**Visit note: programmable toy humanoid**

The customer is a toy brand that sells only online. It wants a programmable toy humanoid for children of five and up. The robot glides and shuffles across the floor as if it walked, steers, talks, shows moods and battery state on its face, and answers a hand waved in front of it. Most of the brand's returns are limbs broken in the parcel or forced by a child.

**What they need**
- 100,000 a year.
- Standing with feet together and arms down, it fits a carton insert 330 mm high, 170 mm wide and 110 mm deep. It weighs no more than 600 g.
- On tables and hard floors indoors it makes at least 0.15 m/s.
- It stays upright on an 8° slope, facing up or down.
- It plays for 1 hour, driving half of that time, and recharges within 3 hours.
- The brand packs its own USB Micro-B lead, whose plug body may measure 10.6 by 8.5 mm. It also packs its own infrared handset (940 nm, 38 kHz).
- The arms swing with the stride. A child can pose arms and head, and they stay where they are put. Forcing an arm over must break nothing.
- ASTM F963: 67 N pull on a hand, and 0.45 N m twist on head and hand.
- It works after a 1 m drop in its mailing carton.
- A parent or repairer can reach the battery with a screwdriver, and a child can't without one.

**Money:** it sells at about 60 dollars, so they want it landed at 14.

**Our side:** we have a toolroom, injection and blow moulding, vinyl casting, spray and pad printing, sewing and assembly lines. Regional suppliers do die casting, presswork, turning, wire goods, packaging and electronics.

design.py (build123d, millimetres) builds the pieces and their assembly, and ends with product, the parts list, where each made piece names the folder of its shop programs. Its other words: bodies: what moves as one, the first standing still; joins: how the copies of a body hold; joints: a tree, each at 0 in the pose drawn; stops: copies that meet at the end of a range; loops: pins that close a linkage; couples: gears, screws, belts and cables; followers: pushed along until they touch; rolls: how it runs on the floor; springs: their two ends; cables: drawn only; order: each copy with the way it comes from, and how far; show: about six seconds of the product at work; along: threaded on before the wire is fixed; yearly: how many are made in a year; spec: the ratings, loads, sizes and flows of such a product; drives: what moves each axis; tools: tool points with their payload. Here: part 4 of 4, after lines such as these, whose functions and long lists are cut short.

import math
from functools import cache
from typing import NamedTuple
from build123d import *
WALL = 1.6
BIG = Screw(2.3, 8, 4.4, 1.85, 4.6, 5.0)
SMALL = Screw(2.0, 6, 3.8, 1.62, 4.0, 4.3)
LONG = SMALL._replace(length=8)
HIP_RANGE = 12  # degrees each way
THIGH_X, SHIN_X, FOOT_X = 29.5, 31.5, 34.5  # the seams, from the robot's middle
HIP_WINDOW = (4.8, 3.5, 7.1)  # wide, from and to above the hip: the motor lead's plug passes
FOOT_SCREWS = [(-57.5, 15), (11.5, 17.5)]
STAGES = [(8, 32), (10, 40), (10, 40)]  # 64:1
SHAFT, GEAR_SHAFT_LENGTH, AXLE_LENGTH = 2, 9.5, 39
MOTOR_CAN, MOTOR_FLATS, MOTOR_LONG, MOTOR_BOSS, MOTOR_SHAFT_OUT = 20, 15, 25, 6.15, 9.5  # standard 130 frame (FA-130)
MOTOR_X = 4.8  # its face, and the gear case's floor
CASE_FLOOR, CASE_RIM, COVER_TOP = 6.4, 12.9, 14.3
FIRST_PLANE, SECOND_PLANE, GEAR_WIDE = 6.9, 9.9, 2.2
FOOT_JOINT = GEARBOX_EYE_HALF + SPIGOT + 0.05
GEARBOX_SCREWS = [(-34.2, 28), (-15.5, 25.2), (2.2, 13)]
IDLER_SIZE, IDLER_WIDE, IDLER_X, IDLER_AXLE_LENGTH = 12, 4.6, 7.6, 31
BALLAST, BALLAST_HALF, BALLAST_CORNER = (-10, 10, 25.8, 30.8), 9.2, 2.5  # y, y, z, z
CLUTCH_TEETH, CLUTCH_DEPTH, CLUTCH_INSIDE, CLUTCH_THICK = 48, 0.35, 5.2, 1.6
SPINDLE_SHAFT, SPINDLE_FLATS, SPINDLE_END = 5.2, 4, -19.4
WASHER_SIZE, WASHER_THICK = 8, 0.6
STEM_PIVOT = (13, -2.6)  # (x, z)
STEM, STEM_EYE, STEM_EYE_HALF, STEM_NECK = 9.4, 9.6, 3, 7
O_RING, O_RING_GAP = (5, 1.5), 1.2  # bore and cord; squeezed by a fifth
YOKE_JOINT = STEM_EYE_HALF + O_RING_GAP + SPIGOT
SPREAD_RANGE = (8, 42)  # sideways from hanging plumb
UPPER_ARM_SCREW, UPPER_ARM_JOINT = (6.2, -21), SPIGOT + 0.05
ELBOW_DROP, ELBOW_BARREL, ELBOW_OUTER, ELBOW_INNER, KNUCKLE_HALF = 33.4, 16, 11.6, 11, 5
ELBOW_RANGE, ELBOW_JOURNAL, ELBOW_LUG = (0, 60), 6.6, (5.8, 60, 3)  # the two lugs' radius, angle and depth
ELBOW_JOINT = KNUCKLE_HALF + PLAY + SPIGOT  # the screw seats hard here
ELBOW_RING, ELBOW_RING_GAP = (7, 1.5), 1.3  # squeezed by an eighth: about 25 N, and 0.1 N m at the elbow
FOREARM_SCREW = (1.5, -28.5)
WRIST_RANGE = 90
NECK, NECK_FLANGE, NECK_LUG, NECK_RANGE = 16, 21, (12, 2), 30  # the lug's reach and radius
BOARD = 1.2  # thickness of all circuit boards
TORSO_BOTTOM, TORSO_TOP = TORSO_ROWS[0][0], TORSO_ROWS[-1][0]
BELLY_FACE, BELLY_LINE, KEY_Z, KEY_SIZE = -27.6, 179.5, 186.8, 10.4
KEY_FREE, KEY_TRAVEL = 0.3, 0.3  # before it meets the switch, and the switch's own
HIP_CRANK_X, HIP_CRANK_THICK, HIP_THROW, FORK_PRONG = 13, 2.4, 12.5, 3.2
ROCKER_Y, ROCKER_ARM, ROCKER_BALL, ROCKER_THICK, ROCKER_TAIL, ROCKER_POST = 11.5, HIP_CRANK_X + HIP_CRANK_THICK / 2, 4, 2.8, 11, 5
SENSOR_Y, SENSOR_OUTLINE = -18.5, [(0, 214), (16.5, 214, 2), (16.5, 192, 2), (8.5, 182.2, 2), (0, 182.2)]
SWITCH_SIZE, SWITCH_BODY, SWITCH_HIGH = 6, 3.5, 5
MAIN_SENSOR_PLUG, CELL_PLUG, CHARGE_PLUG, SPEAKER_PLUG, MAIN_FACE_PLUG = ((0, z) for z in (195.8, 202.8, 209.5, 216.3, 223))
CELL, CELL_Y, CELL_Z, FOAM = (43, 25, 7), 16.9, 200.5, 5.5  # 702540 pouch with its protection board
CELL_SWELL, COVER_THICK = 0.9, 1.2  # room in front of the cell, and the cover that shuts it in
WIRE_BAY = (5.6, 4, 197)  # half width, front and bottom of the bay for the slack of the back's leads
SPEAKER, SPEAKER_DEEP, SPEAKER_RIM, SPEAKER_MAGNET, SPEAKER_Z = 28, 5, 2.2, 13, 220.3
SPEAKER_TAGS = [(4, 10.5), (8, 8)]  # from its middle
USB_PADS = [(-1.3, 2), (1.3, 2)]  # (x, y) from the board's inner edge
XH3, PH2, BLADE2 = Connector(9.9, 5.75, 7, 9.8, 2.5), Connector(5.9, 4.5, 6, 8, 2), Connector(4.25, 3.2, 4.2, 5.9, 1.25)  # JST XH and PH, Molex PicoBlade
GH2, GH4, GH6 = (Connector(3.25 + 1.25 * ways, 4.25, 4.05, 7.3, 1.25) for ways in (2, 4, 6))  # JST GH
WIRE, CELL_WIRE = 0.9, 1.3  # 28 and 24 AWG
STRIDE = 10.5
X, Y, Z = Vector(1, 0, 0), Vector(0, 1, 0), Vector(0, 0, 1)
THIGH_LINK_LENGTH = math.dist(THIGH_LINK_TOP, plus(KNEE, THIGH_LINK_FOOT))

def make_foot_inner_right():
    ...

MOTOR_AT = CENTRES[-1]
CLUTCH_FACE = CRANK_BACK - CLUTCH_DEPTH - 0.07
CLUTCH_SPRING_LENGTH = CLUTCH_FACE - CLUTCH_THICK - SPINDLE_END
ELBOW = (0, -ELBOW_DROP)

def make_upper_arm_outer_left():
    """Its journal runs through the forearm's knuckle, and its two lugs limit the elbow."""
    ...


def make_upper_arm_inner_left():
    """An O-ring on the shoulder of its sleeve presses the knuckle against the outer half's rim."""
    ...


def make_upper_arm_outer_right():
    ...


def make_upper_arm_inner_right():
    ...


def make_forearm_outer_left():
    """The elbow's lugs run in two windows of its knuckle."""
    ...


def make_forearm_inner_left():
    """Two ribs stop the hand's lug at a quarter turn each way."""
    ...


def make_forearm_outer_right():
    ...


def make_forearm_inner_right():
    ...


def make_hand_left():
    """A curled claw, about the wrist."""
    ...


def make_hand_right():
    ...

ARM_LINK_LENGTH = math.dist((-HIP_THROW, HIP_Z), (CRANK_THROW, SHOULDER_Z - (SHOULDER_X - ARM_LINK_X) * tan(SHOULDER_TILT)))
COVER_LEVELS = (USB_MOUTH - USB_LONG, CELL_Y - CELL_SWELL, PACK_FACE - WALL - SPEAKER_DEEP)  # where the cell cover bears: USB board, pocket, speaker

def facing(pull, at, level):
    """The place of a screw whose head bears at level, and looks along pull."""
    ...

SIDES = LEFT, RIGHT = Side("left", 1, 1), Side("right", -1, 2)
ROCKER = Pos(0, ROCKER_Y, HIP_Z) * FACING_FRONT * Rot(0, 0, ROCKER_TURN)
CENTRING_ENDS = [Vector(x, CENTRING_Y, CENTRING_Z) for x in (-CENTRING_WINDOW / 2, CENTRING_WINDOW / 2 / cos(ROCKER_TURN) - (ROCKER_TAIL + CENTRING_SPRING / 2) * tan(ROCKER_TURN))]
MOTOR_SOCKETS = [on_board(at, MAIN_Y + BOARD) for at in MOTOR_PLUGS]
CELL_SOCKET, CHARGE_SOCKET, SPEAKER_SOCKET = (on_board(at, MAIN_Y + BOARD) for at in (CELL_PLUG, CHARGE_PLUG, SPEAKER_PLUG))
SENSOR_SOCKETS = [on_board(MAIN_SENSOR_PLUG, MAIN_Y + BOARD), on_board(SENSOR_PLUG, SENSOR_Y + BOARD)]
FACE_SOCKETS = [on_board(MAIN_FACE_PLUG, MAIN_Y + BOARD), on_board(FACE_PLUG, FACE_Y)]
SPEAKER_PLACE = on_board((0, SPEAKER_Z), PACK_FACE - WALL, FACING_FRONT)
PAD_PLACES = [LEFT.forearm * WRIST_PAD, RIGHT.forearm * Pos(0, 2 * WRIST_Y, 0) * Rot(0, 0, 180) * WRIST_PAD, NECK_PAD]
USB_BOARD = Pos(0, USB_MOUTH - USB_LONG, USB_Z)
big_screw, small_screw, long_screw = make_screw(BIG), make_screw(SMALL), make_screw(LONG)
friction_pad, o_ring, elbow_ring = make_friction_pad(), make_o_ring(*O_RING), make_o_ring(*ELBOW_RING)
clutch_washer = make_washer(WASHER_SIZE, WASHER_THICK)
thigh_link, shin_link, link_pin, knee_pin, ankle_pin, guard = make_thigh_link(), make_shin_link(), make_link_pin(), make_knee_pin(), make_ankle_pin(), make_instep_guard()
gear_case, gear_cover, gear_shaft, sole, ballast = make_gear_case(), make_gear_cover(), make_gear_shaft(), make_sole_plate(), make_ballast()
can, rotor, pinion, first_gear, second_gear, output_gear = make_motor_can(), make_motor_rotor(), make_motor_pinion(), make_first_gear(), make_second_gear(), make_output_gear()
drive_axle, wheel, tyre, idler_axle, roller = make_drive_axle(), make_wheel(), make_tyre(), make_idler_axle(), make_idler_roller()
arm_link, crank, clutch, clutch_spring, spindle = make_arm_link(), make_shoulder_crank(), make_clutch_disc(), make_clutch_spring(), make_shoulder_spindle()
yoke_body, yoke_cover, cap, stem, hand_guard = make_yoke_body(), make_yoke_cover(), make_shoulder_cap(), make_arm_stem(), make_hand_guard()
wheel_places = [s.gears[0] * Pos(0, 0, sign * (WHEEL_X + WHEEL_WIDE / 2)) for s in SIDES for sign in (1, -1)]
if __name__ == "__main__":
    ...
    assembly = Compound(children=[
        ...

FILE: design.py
        RIGHT.foot * make_foot_inner_right(),  # Foot inner right-1
        *[place * big_screw for s in SIDES for place in s.screws(s.foot, FOOT_SCREWS, FOOT_JOINT)],  # Foot screw
        *[s.foot * guard for s in SIDES],  # Instep guard
        *[s.foot * sole for s in SIDES],  # Sole plate
        *[s.foot * Pos(0, sum(BALLAST[:2]) / 2, BALLAST[2]) * ballast for s in SIDES],  # Ballast
        *[s.foot * gear_case for s in SIDES],  # Gear case
        *[s.foot * gear_cover for s in SIDES],  # Gear cover
        *[s.foot * facing(X, at, COVER_TOP) * small_screw for s in SIDES for at in GEARBOX_SCREWS],  # Gearbox screw
        *[place * Pos(0, 0, COVER_TOP - GEAR_SHAFT_LENGTH / 2) * gear_shaft for s in SIDES for place in s.gears[1:3]],  # Gear shaft
        *[s.motor * can for s in SIDES],  # Motor
        *[s.motor * rotor for s in SIDES],  # Motor rotor
        *[s.gears[3] * pinion for s in SIDES],  # Motor pinion
        *[s.gears[2] * first_gear for s in SIDES],  # First gear
        *[s.gears[1] * second_gear for s in SIDES],  # Second gear
        *[s.gears[0] * output_gear for s in SIDES],  # Output gear
        *[s.gears[0] * drive_axle for s in SIDES],  # Drive axle
        *[place * wheel for place in wheel_places],  # Wheel
        *[place * tyre for place in wheel_places],  # Tyre
        *[s.idler * idler_axle for s in SIDES],  # Idler axle
        *[s.idler * Pos(0, 0, sign * (IDLER_X + IDLER_WIDE / 2)) * roller for s in SIDES for sign in (1, -1)],  # Idler roller
        *[s.arm_link * arm_link for s in SIDES],  # Arm link
        *[s.crank * crank for s in SIDES],  # Shoulder crank
        *[s.spindle * spindle for s in SIDES],  # Shoulder spindle
        *[s.spindle * clutch for s in SIDES],  # Clutch disc
        *[s.spindle * Pos(0, 0, SPINDLE_END) * clutch_spring for s in SIDES],  # Clutch spring
        *[s.spindle * facing(-Z, (0, 0), -SPINDLE_END) * clutch_washer for s in SIDES],  # Clutch washer
        *[s.spindle * facing(-Z, (0, 0), WASHER_THICK - SPINDLE_END) * small_screw for s in SIDES],  # Clutch screw
        *[s.yoke * yoke_body for s in SIDES],  # Yoke body
        *[s.yoke * yoke_cover for s in SIDES],  # Yoke cover
        *[s.yoke * facing(Y, STEM_PIVOT, YOKE_JOINT + WALL) * big_screw for s in SIDES],  # Yoke screw
        *[s.yoke * cap for s in SIDES],  # Shoulder cap
        *[s.yoke * facing(Y, STEM_PIVOT, STEM_EYE_HALF + O_RING_GAP / 2) * o_ring for s in SIDES],  # Friction ring
        *[s.upper_arm * facing(-s.out, ELBOW, KNUCKLE_HALF + ELBOW_RING_GAP / 2) * elbow_ring for s in SIDES],  # Elbow ring
        *[place * friction_pad for place in PAD_PLACES],  # Friction pad
        *[s.stem * stem for s in SIDES],  # Arm stem
        LEFT.upper_arm * make_upper_arm_outer_left(),  # Upper arm outer left-1
        LEFT.upper_arm * make_upper_arm_inner_left(),  # Upper arm inner left-1
        RIGHT.upper_arm * make_upper_arm_outer_right(),  # Upper arm outer right-1
        RIGHT.upper_arm * make_upper_arm_inner_right(),  # Upper arm inner right-1
        *[place * small_screw for s in SIDES for place in s.screws(s.upper_arm, [UPPER_ARM_SCREW], UPPER_ARM_JOINT) + s.screws(s.upper_arm, [ELBOW], ELBOW_JOINT)],  # Upper arm screw
        LEFT.forearm * make_forearm_outer_left(),  # Forearm outer left-1
        LEFT.forearm * make_forearm_inner_left(),  # Forearm inner left-1
        RIGHT.forearm * make_forearm_outer_right(),  # Forearm outer right-1
        RIGHT.forearm * make_forearm_inner_right(),  # Forearm inner right-1
        *[place * small_screw for s in SIDES for place in s.screws(s.forearm, [FOREARM_SCREW], 0)],  # Forearm screw
        LEFT.wrist * make_hand_left(),  # Hand left-1
        RIGHT.wrist * make_hand_right(),  # Hand right-1
        *[s.wrist * Rot(0, 0, 90 - 90 * s.hand) * hand_guard for s in SIDES],  # Hand guard
    ])


# ---------------------------------------------------------------- the product

GUNMETAL, CHARCOAL, BLACK, SILVER, PEWTER, RED, WHITE = "#77756f plastic", "#3c3f45 plastic", "#15171b plastic", "#b9babc paint", "#8a8b8e paint", "#d03a22 plastic", "#e9e6dc plastic"
HALVES = [f"{half} {s.name}" for s in SIDES for half in ("outer", "inner")]
MADE = [
    ("ABS", GUNMETAL, ["Helmet front", "Helmet rear", "Shoulder cap", *(f"{limb} {half}" for limb in ("Thigh", "Upper arm", "Forearm") for half in HALVES)]),
    ("ABS", CHARCOAL, ["Chest", "Back", "Pelvis front", "Pelvis rear", "Thigh plate left", "Thigh plate right", "Instep guard", "Sole plate", *(f"Shin {half}" for half in HALVES)]),
    ("ABS", BLACK, ["Yoke body", "Yoke cover", "Hand left", "Hand right", "Ear", "Sensor bezel", "Light mask", "Wheel", "Cell cover"]),
    ("ABS", SILVER, ["Collar", "Waist trim left", "Waist trim right", "Pelvis plate", "Hand guard"]),
    ("ABS", PEWTER, [f"Foot {half}" for half in HALVES]),
    ("ABS", RED, ["Ear lens", "Chest badge", "Power key"]),
    ("PC", "#10151d plastic", ["Visor"]),  # smoked, not opaque: the lamps shine through it
    ("acetal (POM)", WHITE, ["Gear case", "Gear cover", "Motor pinion", "First gear", "Second gear", "Output gear", "Idler roller", "Arm link", "Rocker", "Hip crank left", "Hip crank right", "Shoulder crank", "Shoulder spindle", "Clutch disc"]),
    ("acetal (POM)", BLACK, ["Arm stem"]),
    ("TPE", "black rubber", ["Tyre", "Friction pad"]),
    ("foam", "dark grey foam", ["Foam pad"]),
    ("cold-heading steel C10C", "nickel steel", ["Link pin", "Knee pin", "Ankle pin", "Hip shaft", "Link shaft", "Gear shaft", "Drive axle", "Idler axle"]),
    ("mild steel S235", "zinc steel", ["Ballast", "Thigh link", "Shin link"]),
    ("spring steel", "steel", ["Clutch spring", "Centring spring", "Knee spring left", "Knee spring right"]),
    ("FR4", "green plastic", ["Main board", "Sensor board", "Face board", "USB board"]),
]
MOTOR, SWITCH = "brushed DC motor, 130 frame, 3 to 4.5 V, 8000 rpm, 0.3 A, 1.2 A stalled, with knurled shaft and 100 nF", "tact switch 6 x 6 x 5, 1.6 N"
BOUGHT = [  # name, what is bought, material, finish, grams
    ("Motor", MOTOR, "steel", "zinc steel", 12),
    ("Motor rotor", MOTOR, "steel", "steel", 5),
    ("Cell", "lithium polymer cell 702540, 3.7 V 600 mAh, 43 long with its protection board (2.5 A trip) and 10 k thermistor, three leads", "aluminium", "aluminium", 13),
    ("Speaker", "speaker 28 mm, 8 ohm 0.5 W", "steel", "zinc steel", 5),
    ("Emitter", "infrared LED 5 mm, 940 nm, 50 mA", "epoxy", "#232a3c plastic", 0.3),
    ("Receiver", "infrared receiver TSOP38238, 38 kHz, 2.5 to 5.5 V, leads bent square", "epoxy", BLACK, 0.3),
    ("Switch body", SWITCH, "PA6", BLACK, 0.2),
    ("Switch plunger", SWITCH, "PA6", BLACK, 0.05),
    ("Cell socket", "JST XH header, 3 way, 3 A", "PA6", WHITE, 0.4),
    ("Cell plug", "JST XH plug, 3 way, 3 A", "PA6", WHITE, 0.3),
    ("Charge socket", "JST PH header, 2 way, 2 A", "PA6", WHITE, 0.2),
    ("Charge plug", "JST PH plug, 2 way, 2 A", "PA6", WHITE, 0.1),
    ("Speaker socket", "JST GH header, 2 way, 1 A", "PA6", WHITE, 0.15),
    ("Speaker plug", "JST GH plug, 2 way, 1 A", "PA6", WHITE, 0.1),
    ("Motor socket", "Molex PicoBlade header, 2 way, 1 A", "PA6", WHITE, 0.1),
    ("Motor plug", "Molex PicoBlade plug, 2 way, 1 A", "PA6", WHITE, 0.05),
    ("Sensor socket", "JST GH header, 6 way", "PA6", WHITE, 0.3),
    ("Sensor plug", "JST GH plug, 6 way", "PA6", WHITE, 0.2),
    ("Face socket", "JST GH header, 4 way", "PA6", WHITE, 0.2),
    ("Face plug", "JST GH plug, 4 way", "PA6", WHITE, 0.15),
    ("USB socket", "USB micro-B socket, 5 V", "steel", "nickel steel", 0.3),
    ("Clutch washer", "washer 2.2 x 8 x 0.6", "steel", "zinc steel", 0.2),
]
SCREWS = {BIG: ["Torso", "Helmet", "Pelvis", "Thigh", "Shin", "Foot", "Yoke"], SMALL: ["Sensor board", "Main board", "Speaker", "USB", "Hip", "Gearbox", "Clutch", "Upper arm", "Forearm"], LONG: ["Face"]}

pieces = {name: {"folder": name.lower().replace(" ", "_"), "material": material, "finish": finish} for material, finish, names in MADE for name in names}
pieces |= {name: {"bought": bought, "material": material, "finish": finish, "grams": grams} for name, bought, material, finish, grams in BOUGHT}
pieces |= {f"{name} screw": {"bought": f"TAPPING {screw.size:g}x{screw.length}"} for screw, names in SCREWS.items() for name in names}
pieces |= {name: {"bought": "ORING {:g}x{:g}".format(*size)} for name, size in (("Friction ring", O_RING), ("Elbow ring", ELBOW_RING))}
pieces["Shoulder cap"]["inside"] = BLACK


def numbered(name, count, first=1):
    return [f"{name}-{k}" for k in range(first, first + count)]


def point(place, *local):
    return list((place * Pos(*local)).position)


def way(place, *local):
    return list(((place * Pos(*local)).position - place.position).normalized())


def hinge(name, on, moves, place, axis=(-1, 0, 0), **more):
    return {"name": name, "type": "hinge", "on": on, "moves": moves, "at": point(place), "axis": way(place, *axis), **more}


def put(copies, side=None, travel=20, **more):
    return {"put": [copies] if isinstance(copies, str) else copies, **({"from": list(side), "travel": travel} if side else {}), **more}


def group(name, *steps):
    return {"group": name, "steps": list(steps)}


MAIN_SOCKETS = ["Cell socket-1", "Charge socket-1", "Speaker socket-1", *numbered("Motor socket", 2), "Sensor socket-1", "Face socket-1"]
bodies = {
    "torso": ["Chest-1"],
    "head": ["Helmet front-1", "Helmet rear-1", "Visor-1", "Face board-1", "Light mask-1", "Face socket-2", "Face plug-2", *numbered("Helmet screw", 4), *numbered("Face screw", 2), *numbered("Ear", 2), *numbered("Ear lens", 2)],
    "rocker": ["Rocker-1"],
    "power key": ["Power key-1"],
    "switch plunger": ["Switch plunger-1"],
}
joins = [
    *([trim, "Chest-1", "glue"] for trim in ("Collar-1", "Waist trim left-1", "Waist trim right-1")),
    ["Pelvis plate-1", "Pelvis front-1", "glue"],
    ["Visor-1", "Helmet front-1", "snap"],
    ["Friction pad-3", "Chest-1", "glue"],
    ["Speaker-1", "Back-1", "glue"],
    ["Foam pad-1", "Back-1", "glue"],
    ["Cell-1", "Foam pad-1", "glue"],
    ["USB socket-1", "USB board-1", "solder"],
    ["Face socket-2", "Face board-1", "solder"],
    *([part, "Sensor board-1", "solder"] for part in ("Emitter-1", "Emitter-2", "Receiver-1", "Switch body-1", "Sensor socket-2")),
    *([socket, "Main board-1", "solder"] for socket in MAIN_SOCKETS),
    *([socket.replace("socket", "plug"), socket, "press"] for socket in (*MAIN_SOCKETS, "Sensor socket-2", "Face socket-2")),  # the GH plugs also latch
]
joints = [
    hinge("neck", "torso", "head", Pos(0, 0, TORSO_TOP), (0, 0, 1), range=[-NECK_RANGE, NECK_RANGE], holds_by=["Friction pad-3", "Helmet front-1"]),
    hinge("rocker", "torso", "rocker", ROCKER, (0, 0, 1)),
    {"name": "power key", "type": "slide", "on": "torso", "moves": "power key", "at": [0, BELLY_FACE, KEY_Z], "axis": [0, 1, 0], "range": [0, KEY_FREE + KEY_TRAVEL]},
    {"name": "switch", "type": "slide", "on": "torso", "moves": "switch plunger", "at": [0, SENSOR_Y - SWITCH_BODY, KEY_Z], "axis": [0, 1, 0], "range": [0, KEY_TRAVEL]},
]
stops = [{"joint": "neck", "at": end, "between": ["Helmet front-1", "Chest-1"]} for end in (-NECK_RANGE, NECK_RANGE)]
followers = [{"joint": "switch", "between": ["Switch plunger-1", "Power key-1"], "toward": -1}]
springs = [{"copy": "Centring spring-1", "from": ["torso", list(CENTRING_ENDS[0])], "to": ["rocker", list(CENTRING_ENDS[1])], "window": True}]
loops, couples, drives, rolling, limb_steps = [], [], [], [], []

for s in SIDES:
    def one(name):
        return f"{name}-{s.number}"

    def some(name, count):
        return numbered(name, count, count * (s.number - 1) + 1)

    def own(name):
        return f"{name} {s.name}-1"

    def my(name):
        return f"{s.name} {name}"

    shin_pin, thigh_pin, foot_pin = some("Link pin", 3)
    wheels, tyres, rollers, shafts = some("Wheel", 2), some("Tyre", 2), some("Idler roller", 2), some("Gear shaft", 2)
    bodies |= {
        my("thigh"): [own("Thigh outer"), own("Thigh inner"), own("Thigh plate"), own("Hip crank"), own("Knee spring"), thigh_pin, *some("Thigh screw", 2), *some("Hip screw", 2)],
        my("shin"): [own("Shin outer"), own("Shin inner"), one("Knee pin"), one("Ankle pin"), shin_pin, *some("Shin screw", 3)],
        my("foot"): [own("Foot outer"), own("Foot inner"), foot_pin, *map(one, ("Instep guard", "Sole plate", "Ballast", "Gear case", "Gear cover", "Motor")), *shafts, *some("Gearbox screw", 3), *some("Foot screw", 2)],
        my("axle"): [one("Drive axle"), one("Output gear"), *wheels, *tyres],
        my("idler"): [one("Idler axle"), *rollers],
        my("rotor"): [one("Motor rotor"), one("Motor pinion")],
        my("shoulder"): [*map(one, ("Yoke body", "Yoke cover", "Yoke screw", "Friction ring", "Shoulder cap", "Shoulder spindle", "Clutch spring", "Clutch washer", "Clutch screw"))],
        my("upper arm"): [own("Upper arm outer"), own("Upper arm inner"), one("Arm stem"), one("Elbow ring"), *some("Upper arm screw", 2)],
        my("forearm"): [own("Forearm outer"), own("Forearm inner"), one("Forearm screw"), one("Friction pad")],
        my("hand"): [own("Hand"), one("Hand guard")],
        **{my(name.lower()): [one(name)] for name in ("Thigh link", "Shin link", "First gear", "Second gear", "Arm link", "Shoulder crank", "Clutch disc")},
    }
    joins += [[a, b, "press"] for a, b in (
        (one("Motor"), one("Gear case")), (one("Motor pinion"), one("Motor rotor")), (one("Output gear"), one("Drive axle")), *zip(tyres, wheels),
        *((wheel_copy, one("Drive axle")) for wheel_copy in wheels), *((roller_copy, one("Idler axle")) for roller_copy in rollers), *((shaft, one("Gear cover")) for shaft in shafts),
        *((pin, own("Shin outer")) for pin in (one("Knee pin"), one("Ankle pin"), shin_pin)), (thigh_pin, own("Thigh outer")), (foot_pin, own("Foot outer")),
    )]
    joins += [[a, b, "glue"] for a, b in (
        (one("Shoulder cap"), one("Yoke body")), (one("Shoulder cap"), one("Yoke cover")), (one("Hand guard"), own("Hand")), (one("Ear lens"), one("Ear")), (own("Thigh plate"), own("Thigh outer")), (one("Friction pad"), own("Forearm inner")),
    )]
    hip_range = [-HIP_RANGE - s.stride, HIP_RANGE - s.stride]
    spread_range, elbow_range, wrist_range = ([end - now for end in ends] for ends, now in ((SPREAD_RANGE, s.spread), (ELBOW_RANGE, s.bend), ((-WRIST_RANGE, WRIST_RANGE), s.twist)))
    joints += [
        hinge(my("hip"), "torso", my("thigh"), s.thigh, range=hip_range),
        hinge(my("knee"), my("thigh"), my("shin"), s.shin),
        hinge(my("ankle"), my("shin"), my("foot"), s.ankle),
        hinge(my("thigh link"), "torso", my("thigh link"), s.thigh_link),
        hinge(my("shin link"), my("thigh"), my("shin link"), s.shin_link),
        *(hinge(my(name), my("foot"), my(body), place, (0, 0, 1)) for name, body, place in zip(("wheel", "second gear", "first gear", "rotor", "idler"), ("axle", "second gear", "first gear", "rotor", "idler"), (*(gear * Pos(0, 0, FIRST_PLANE) for gear in s.gears), s.idler))),
        hinge(my("arm link"), my("thigh"), my("arm link"), s.arm_link),
        hinge(my("shoulder"), "torso", my("shoulder crank"), s.crank, (0, 0, -s.hand)),
        hinge(my("arm lift"), my("shoulder crank"), my("shoulder"), s.crank, (0, 0, -s.hand), holds_by=[one("Clutch disc"), one("Shoulder crank")], after={my("arm spread"): spread_range[1]}),
        {"name": my("clutch"), "type": "slide", "on": my("shoulder"), "moves": my("clutch disc"), "at": point(s.spindle, 0, 0, CLUTCH_FACE), "axis": way(s.spindle, 0, 0, -1), "range": [0, CLUTCH_DEPTH]},
        hinge(my("arm spread"), my("shoulder"), my("upper arm"), s.stem, (0, -1, 0), range=spread_range, holds_by=[one("Friction ring"), one("Arm stem")]),
        hinge(my("elbow"), my("upper arm"), my("forearm"), s.forearm, range=elbow_range, holds_by=[one("Elbow ring"), own("Forearm inner")]),
        hinge(my("wrist"), my("forearm"), my("hand"), s.wrist, (0, 0, 1), range=wrist_range, holds_by=[one("Friction pad"), own("Hand")]),
    ]
    stops += [{"joint": my(name), "at": end, "between": pair} for name, ends, pair in (
        ("hip", hip_range, [own("Thigh inner"), "Link shaft-1"]),
        ("arm spread", spread_range, [one("Arm stem"), one("Yoke body")]),
        ("elbow", elbow_range, [own("Forearm outer"), own("Upper arm outer")]),
        ("wrist", wrist_range, [own("Hand"), own("Forearm inner")]),
    ) for end in ends]
    loops += [
        {"between": [my("thigh link"), my("shin")], "at": point(s.thigh_link, 0, 0, -THIGH_LINK_LENGTH), "axis": [1, 0, 0]},
        {"between": [my("shin link"), my("foot")], "at": point(s.link_pins[2]), "axis": [1, 0, 0]},
        {"between": [my("shoulder crank"), my("arm link")], "type": "slot", "at": point(s.arm_link, 0, 0, ARM_LINK_LENGTH), "axis": [1, 0, 0], "along": way(s.crank, 0, 0, 1)},
        {"between": [my("thigh"), "rocker"], "type": "slot", "at": point(ROCKER, s.hand * ROCKER_ARM, 0, 0), "axis": [1, 0, 0], "along": way(s.hip_crank, -s.hand * ROCKER_Y / ROCKER_ARM, 1, 0)},
    ]
    train = [("wheel", "Output gear"), ("second gear", "Second gear"), ("first gear", "First gear"), ("rotor", "Motor pinion")]
    couples += [{"follows": my(fast), "drive": my(slow), "ratio": -large / small, "between": [one(fast_gear), one(slow_gear)]} for (slow, slow_gear), (fast, fast_gear), (small, large) in zip(train, train[1:], STAGES[::-1])]
    followers.append({"joint": my("clutch"), "between": [one("Clutch disc"), one("Shoulder crank")], "toward": -1})
    springs.append({"copy": one("Clutch spring"), "from": [my("shoulder"), point(s.spindle, 0, 0, SPINDLE_END)], "to": [my("clutch disc"), point(s.spindle, 0, 0, SPINDLE_END + CLUTCH_SPRING_LENGTH)]})
    springs.append({"copy": own("Knee spring"), "from": [my("shin"), list(s.knee_spring[0])], "to": [my("thigh"), list(s.knee_spring[1])]})
    # 0.45 mN m running, and 1.2 mN m at the driver's limit of 0.74 A, through 64:1 at 70 per cent; 125 rpm. The tyres slip at about 0.015 N m.
    drives.append({"joint": my("wheel"), "by": [one("Motor"), one("Motor rotor")], "rated": 0.02, "peak": 0.053, "speed": 750})
    rolling += [[my("wheel"), tyre_copy] for tyre_copy in tyres] + [[my("idler"), roller_copy] for roller_copy in rollers]

    inner, axis = -s.out, way(s.spindle, 0, 0, -1)
    limb_steps += [
        group(my("motor"), put([one("Motor"), one("Motor rotor")]), put(one("Motor pinion"), X)),
        group(my("gear cover"), put(one("Gear cover")), put(shafts, -X)),
        *(group(my(f"wheel {k}"), put(wheels[k]), put(tyres[k], X)) for k in (0, 1)),
        group(my("axle"), put(one("Drive axle")), put(one("Output gear"), X)),
        group(
            my("gearbox"), put(one("Gear case")), put("@" + my("motor"), -X, 30), put("@" + my("axle"), X, 40), put(one("First gear"), X), put(one("Second gear"), X),
            put("@" + my("gear cover"), X), put(some("Gearbox screw", 3), X), put("@" + my("wheel 0"), X), put("@" + my("wheel 1"), -X), put(one("Sole plate"), -Z),
        ),
        group(my("idler"), put(one("Idler axle")), put(rollers[0], X), put(rollers[1], -X)),
        group(my("inner thigh"), put(own("Thigh inner")), put(own("Hip crank"), inner), put(some("Hip screw", 2), s.out)),
        group(
            my("leg"), put(own("Shin outer")), put([one("Knee pin"), one("Ankle pin"), shin_pin], inner, 45), put([own("Thigh outer"), own("Foot outer")], inner, 60), put([thigh_pin, foot_pin], inner),
            put(own("Knee spring"), inner), put([one("Thigh link"), one("Shin link")], inner, 30), *([put(["Hip shaft-1", "Link shaft-1"], inner)] if s is RIGHT else []),
            put(["@" + my("gearbox"), "@" + my("idler")], inner, 60), put([one("Ballast"), one("Instep guard")], inner, 40),
            put("@" + my("inner thigh"), inner, 75), put(own("Foot inner"), inner, 40), put(some("Thigh screw", 2) + some("Foot screw", 2), inner, 30), put(own("Shin inner"), inner, 40), put(some("Shin screw", 3), inner, 35),
            put(own("Thigh plate"), s.out), put(one("Arm link"), inner, 8),
        ),
        group(my("hand"), put(own("Hand")), put(one("Hand guard"), way(s.wrist, 0, 0, 1), 35)),
        group(my("inner forearm"), put(own("Forearm inner")), put(one("Friction pad"), way(s.forearm, s.hand, 0, 0))),
        group(my("forearm"), put(own("Forearm outer")), *(put(part, way(s.forearm, -s.hand, 0, 0), 30) for part in ("@" + my("hand"), "@" + my("inner forearm"), one("Forearm screw")))),
        group(
            my("shoulder"), put(one("Yoke body")), *(put(part, way(s.yoke, 0, 1, 0), 25) for part in ([one("Shoulder spindle"), one("Arm stem")], one("Friction ring"), one("Yoke cover"), one("Yoke screw"))),
            put(one("Shoulder cap"), way(s.yoke, 0, 0, 1), 40), *(put(one(name), axis) for name in ("Shoulder crank", "Clutch disc", "Clutch spring", "Clutch washer", "Clutch screw")),
        ),
        group(my("arm"), put(own("Upper arm outer")), *(put(part, way(s.upper_arm, -s.hand, 0, 0), 60) for part in ("@" + my("forearm"), "@" + my("shoulder"), one("Elbow ring"), own("Upper arm inner"), some("Upper arm screw", 2)))),
        group(my("ear"), put(one("Ear")), put(one("Ear lens"), s.out)),
    ]

order = [
    *limb_steps,
    group("face board", put("Face board-1"), put("Face socket-2", Y)),
    group(
        "head", put("Helmet front-1"), put("@face board", -Y), put("Light mask-1", -Y), put(numbered("Face screw", 2), -Y), put("Visor-1", -Y, 25), put("Face plug-2", Y),
        put("@left ear", Y), put("@right ear", Y), put("Helmet rear-1", Y, 25), put(numbered("Helmet screw", 4), Y, 35),
    ),
    group("sensor board", put("Sensor board-1"), put(["Switch body-1", "Switch plunger-1"], -Y), put(["Emitter-1", "Emitter-2", "Receiver-1"], -Y), put("Sensor socket-2", Y)),
    group("main board", put("Main board-1"), put(MAIN_SOCKETS, Y)),
    group(
        "chest", put("Chest-1"), put(["Collar-1", "Waist trim left-1", "Waist trim right-1"], -Y, 30), put(["Chest badge-1", "Power key-1"], Y, 40), put(["Sensor bezel-1", "Friction pad-3"], Y, 40),
        put("@sensor board", Y, 35), put(numbered("Sensor board screw", 2), Y, 30), put("@main board", Y), put(numbered("Main board screw", 2), Y), put(numbered("Sensor plug", 2), Y),
    ),
    group("USB board", put("USB board-1"), put("USB socket-1", Z)),
    group(
        "back", put("Back-1"), put("Speaker-1", -Y, 45), put("@USB board", -Y, 35), put("Foam pad-1", -Y, 40), put("Cell-1", -Y, 40),
        put("Cell cover-1", -Y, 40), put(numbered("Speaker screw", 2) + numbered("USB screw", 2), -Y, 40),
    ),
    group("rear pelvis", put("Pelvis rear-1"), put("Centring spring-1", -Y), put("Rocker-1", -Y)),
    group(
        "legs", put("@right leg"), put("@left leg", X, 40), put("Pelvis front-1", -Y, 50), put("Pelvis plate-1", -Y, 25),
        put("@rear pelvis", Y, 35), put(numbered("Pelvis screw", 2), Y, 40),
    ),
    # The chest lies on its face in a nest, and legs, arms and head are laid into its seats one by one. Each arm link is sprung aside to take its crank pin.
    put("@chest"),
    put("@legs", Y, 45),
    *(put(f"@{s.name} arm", Y, 45, aside={f"Arm link-{s.number}": list(s.out * -5.4)}) for s in SIDES),
    put("@head", Y, 50),
    put([socket.replace("socket", "plug") for socket in MAIN_SOCKETS if socket != "Sensor socket-1"], Y, 10),
    put("@back", Y, 45),
    put(numbered("Torso screw", 6), Y, 45),
]


def via(body, at, heading, place=Pos()):
    return [body, point(place, *at), way(place, *heading)]


def at_plug(place, kind, pin=0, heading=-1, body="torso"):
    """Where a wire enters the back of a plug; pin counts pitches from the middle."""
    return via(body, (-pin * kind.pitch, 0, kind.mated), (0, 0, heading), place)


def service_loop(x, turn, plug):
    """Slack in the cell cover's bay, in the lane x: along the cover to the height turn, and back to the plug. It lets the back lie 50 mm off."""
    _, front, _ = WIRE_BAY
    way, rear = math.copysign(1, turn - plug[1]), COVER_LEVELS[1] - COVER_THICK - 1.3
    return [via("torso", (x, rear, turn - way * 10), (0, 0, way)), via("torso", (x, (rear + front) / 2, turn), (0, -1, 0)), via("torso", (x, front, turn - way * 6), (0, 0, -way))]


def motor_wire(s, pole):
    """From a motor tag up the leg, and through the hip's journal; pole is -1 or 1."""
    foot, shin, thigh = (f"{s.name} {link}" for link in ("foot", "shin", "thigh"))
    window = sum(HIP_WINDOW[1:]) / 2 - 0.5
    out, beside, tag = s.hand, pole * 0.52, (MOTOR_X - MOTOR_LONG + 3.5, MOTOR_AT[0] + 4 * pole, MOTOR_AT[1] + MOTOR_FLATS / 2 + 0.55)
    return [
        via(foot, tag, (1, 0, 0), s.foot),
        via(foot, (pole - 11.3, tag[1] - 4.6 - pole, 21.4), (0, -1, 0.1), s.foot),
        via(foot, (pole - 7.5, -18, 26.5), (0.6, 0, 0.8), s.foot),
        via(foot, (1.5 * out, beside - 12.8, 39), (0, 0.2, 1), s.foot),
        via(foot, (1.5 * out, beside - 11, 46), (0, 0.2, 1), s.foot),
        via(shin, (0, beside + 6, -41), (-0.5 * out, -0.1, 1), s.shin),
        via(shin, (-4 * out, beside - 1, -26), (0, -0.5, 1), s.shin),
        via(shin, (-5.2 * out, beside - 6, -9), (0, 0, 1), s.shin),
        via(thigh, (-3.8 * out, beside - 7.5, -44), (0, 0.1, 1), s.thigh),
        via(thigh, (-0.5 * out, beside - 1.4, -14), (0, 0.4, 1), s.thigh),
        via(thigh, (-0.3 * out, beside + 4.4, -2), (0, 0.2, 1), s.thigh),
        via(thigh, (-7 * out, beside, window), (-out, 0, 0), s.thigh),
        via(thigh, ((HIP_CRANK_X - THIGH_X) * out, beside, window), (-out, 0, 0), s.thigh),
        via("torso", (8.6 * out, beside + 3.6, 166), (0, 0.3, 1)),
        via("torso", (12.6 * out, beside + 5, 176), (0.3 * out, 0, 1)),
        via("torso", (18 * out + pole, 2.5, 189.5), (0, -0.2, 1)),
        at_plug(MOTOR_SOCKETS[s.number - 1], BLADE2, pole / 2),
    ]


# Rails: VBAT, 3.0 to 4.2 V, from the 600 mAh cell through its protection board (2.5 A trip), 24 AWG leads and a 3 A plug, feeds only the charger and the main switch.
#   VSW, 2.0 A at most (motors 2 x 0.74, sound 0.3, face 0.15, 3V3 0.05), is behind that switch, a pair of MOSFETs which the power key closes and the ATtiny3216 holds; off, the cell gives under 10 uA.
#   3V3, 250 mA, from an MCP1700 on VSW. VBUS, 5 V and 300 mA, from the USB socket to the MCP73833, which charges only while the cell's thermistor reads 0 to 45 C.
# Motors: a DRV8833 on VSW limits each to 0.74 A, starting, reversing or stalled, and a 0.35 A resettable fuse cuts a jammed one off;
#   a 28 AWG pair down each leg, with 1 A plugs. No brake and no encoder.
# Speaker: PAM8302A on VSW, fed by the controller from a W25Q32 sound memory. Face: CH455 driver for 26 lamps, on a 4-way lead through the neck; it also shows charging, full and low cell.
# Chest: two emitters, the receiver and the power key, on a 6-way lead. The key, a time-out or a reset of the controller opens the main switch, and so cuts the drives.
# The controller's program and the infrared handset are not part of this design.
cables = [{"d": WIRE, "finish": "grey plastic", "through": route} for route in (
    *([at_plug(SENSOR_SOCKETS[1], GH6, pin, 1), via("torso", (pin * GH6.pitch, 1, 191.5), (0, 0, 1)), at_plug(SENSOR_SOCKETS[0], GH6, pin)] for pin in (k - 2.5 for k in range(6))),
    *([at_plug(FACE_SOCKETS[0], GH4, pin, 1), via("torso", (pin * GH4.pitch, 0.5, 229), (0, 0, 1)), *(via("head", (pin * GH4.pitch, *at), (0, 0, 1)) for at in ((0, 246), (3, 266))), at_plug(FACE_SOCKETS[1], GH4, pin, body="head")] for pin in (k - 1.5 for k in range(4))),
)]
for pin, finish in zip((-1, 0, 1), ("red plastic", "white plastic", "black plastic")):  # the white lead is the thermistor's
    z = CELL_Z - 9.5 - 1.5 * pin
    out = [via("torso", (-19.5, CELL_Y, z), (0, -1, 0)), via("torso", (-14, 9.5, z), (1, 0, 0))]
    cables.append({"d": CELL_WIRE, "finish": finish, "through": [*out, *service_loop(1.4 * pin - 3.2, 221, CELL_PLUG), at_plug(CELL_SOCKET, XH3, pin)]})
for pole, finish, speaker_tag, usb_pad in zip((-1, 1), ("red plastic", "black plastic"), SPEAKER_TAGS, USB_PADS):
    cables += [{"d": WIRE, "finish": finish, "through": route} for route in (
        *(motor_wire(s, pole) for s in SIDES),
        [via("torso", (*usb_pad, BOARD), (0, -0.5, 1), USB_BOARD), *service_loop(0.6 + pole / 2, 227, CHARGE_PLUG), at_plug(CHARGE_SOCKET, PH2, pole / 2)],
        [via("torso", (*speaker_tag, SPEAKER_RIM + 0.4), (0, 0, 1), SPEAKER_PLACE), via("torso", (3.4 + pole / 2, 17.5, 227), (0, -0.6, -1)), *service_loop(3.4 + pole / 2, 196, SPEAKER_PLUG), at_plug(SPEAKER_SOCKET, GH2, pole / 2)],
    )]

product = {
    "name": "Programmable toy humanoid",
    "yearly": 100000,
    "pieces": pieces,
    "bodies": bodies,
    "joins": joins,
    "joints": joints,
    "stops": stops,
    "loops": loops,
    "couples": couples,
    "followers": followers,
    "springs": springs,
    "drives": drives,
    "cables": cables,
    "rolls": {"along": [0, -1, 0], "wheels": rolling},
    "tools": [{"on": f"Hand {s.name}-1", "at": point(s.wrist, 0, 0, -30), "payload_kg": 0} for s in SIDES],
    "order": order,
    "show": [
        {"light": True, "seconds": 0.4},
        {"move": {"left hip": 2 * STRIDE, "roll": 40}, "seconds": 0.8},
        {"move": {"left hip": 0, "roll": 80}, "seconds": 0.8},
        {"move": {"left hip": 2 * STRIDE, "roll": 120}, "seconds": 0.8},
        {"move": {"left hip": 0, "roll": 160, "left arm spread": 22, "right arm spread": 10}, "seconds": 0.8},
        {"move": {"neck": 25, "left arm lift": 90, "right arm lift": 45, "left elbow": 45, "right elbow": 50, "left wrist": 70, "right wrist": -70}, "seconds": 1.3},
        {"move": {"neck": -25, "roll": 60, "left arm lift": 30, "right arm lift": 90, "left wrist": 0, "right wrist": 0}, "seconds": 1.3},
    ],
    # The loads are the pull and twist of the toy standard ASTM F963.
    "spec": {
        "grams": 490, "size": [None, None, 300], "volts": 3.7, "run_hours": 1,
        "loads": [{"on": "Hand left-1", "newtons": 67, "way": way(LEFT.wrist, 0, 0, -1), "at": point(LEFT.wrist, 0, 0, -10)}, *({"joint": name, "newton_metres": 0.45} for name in ("neck", "left wrist"))],
    },
}
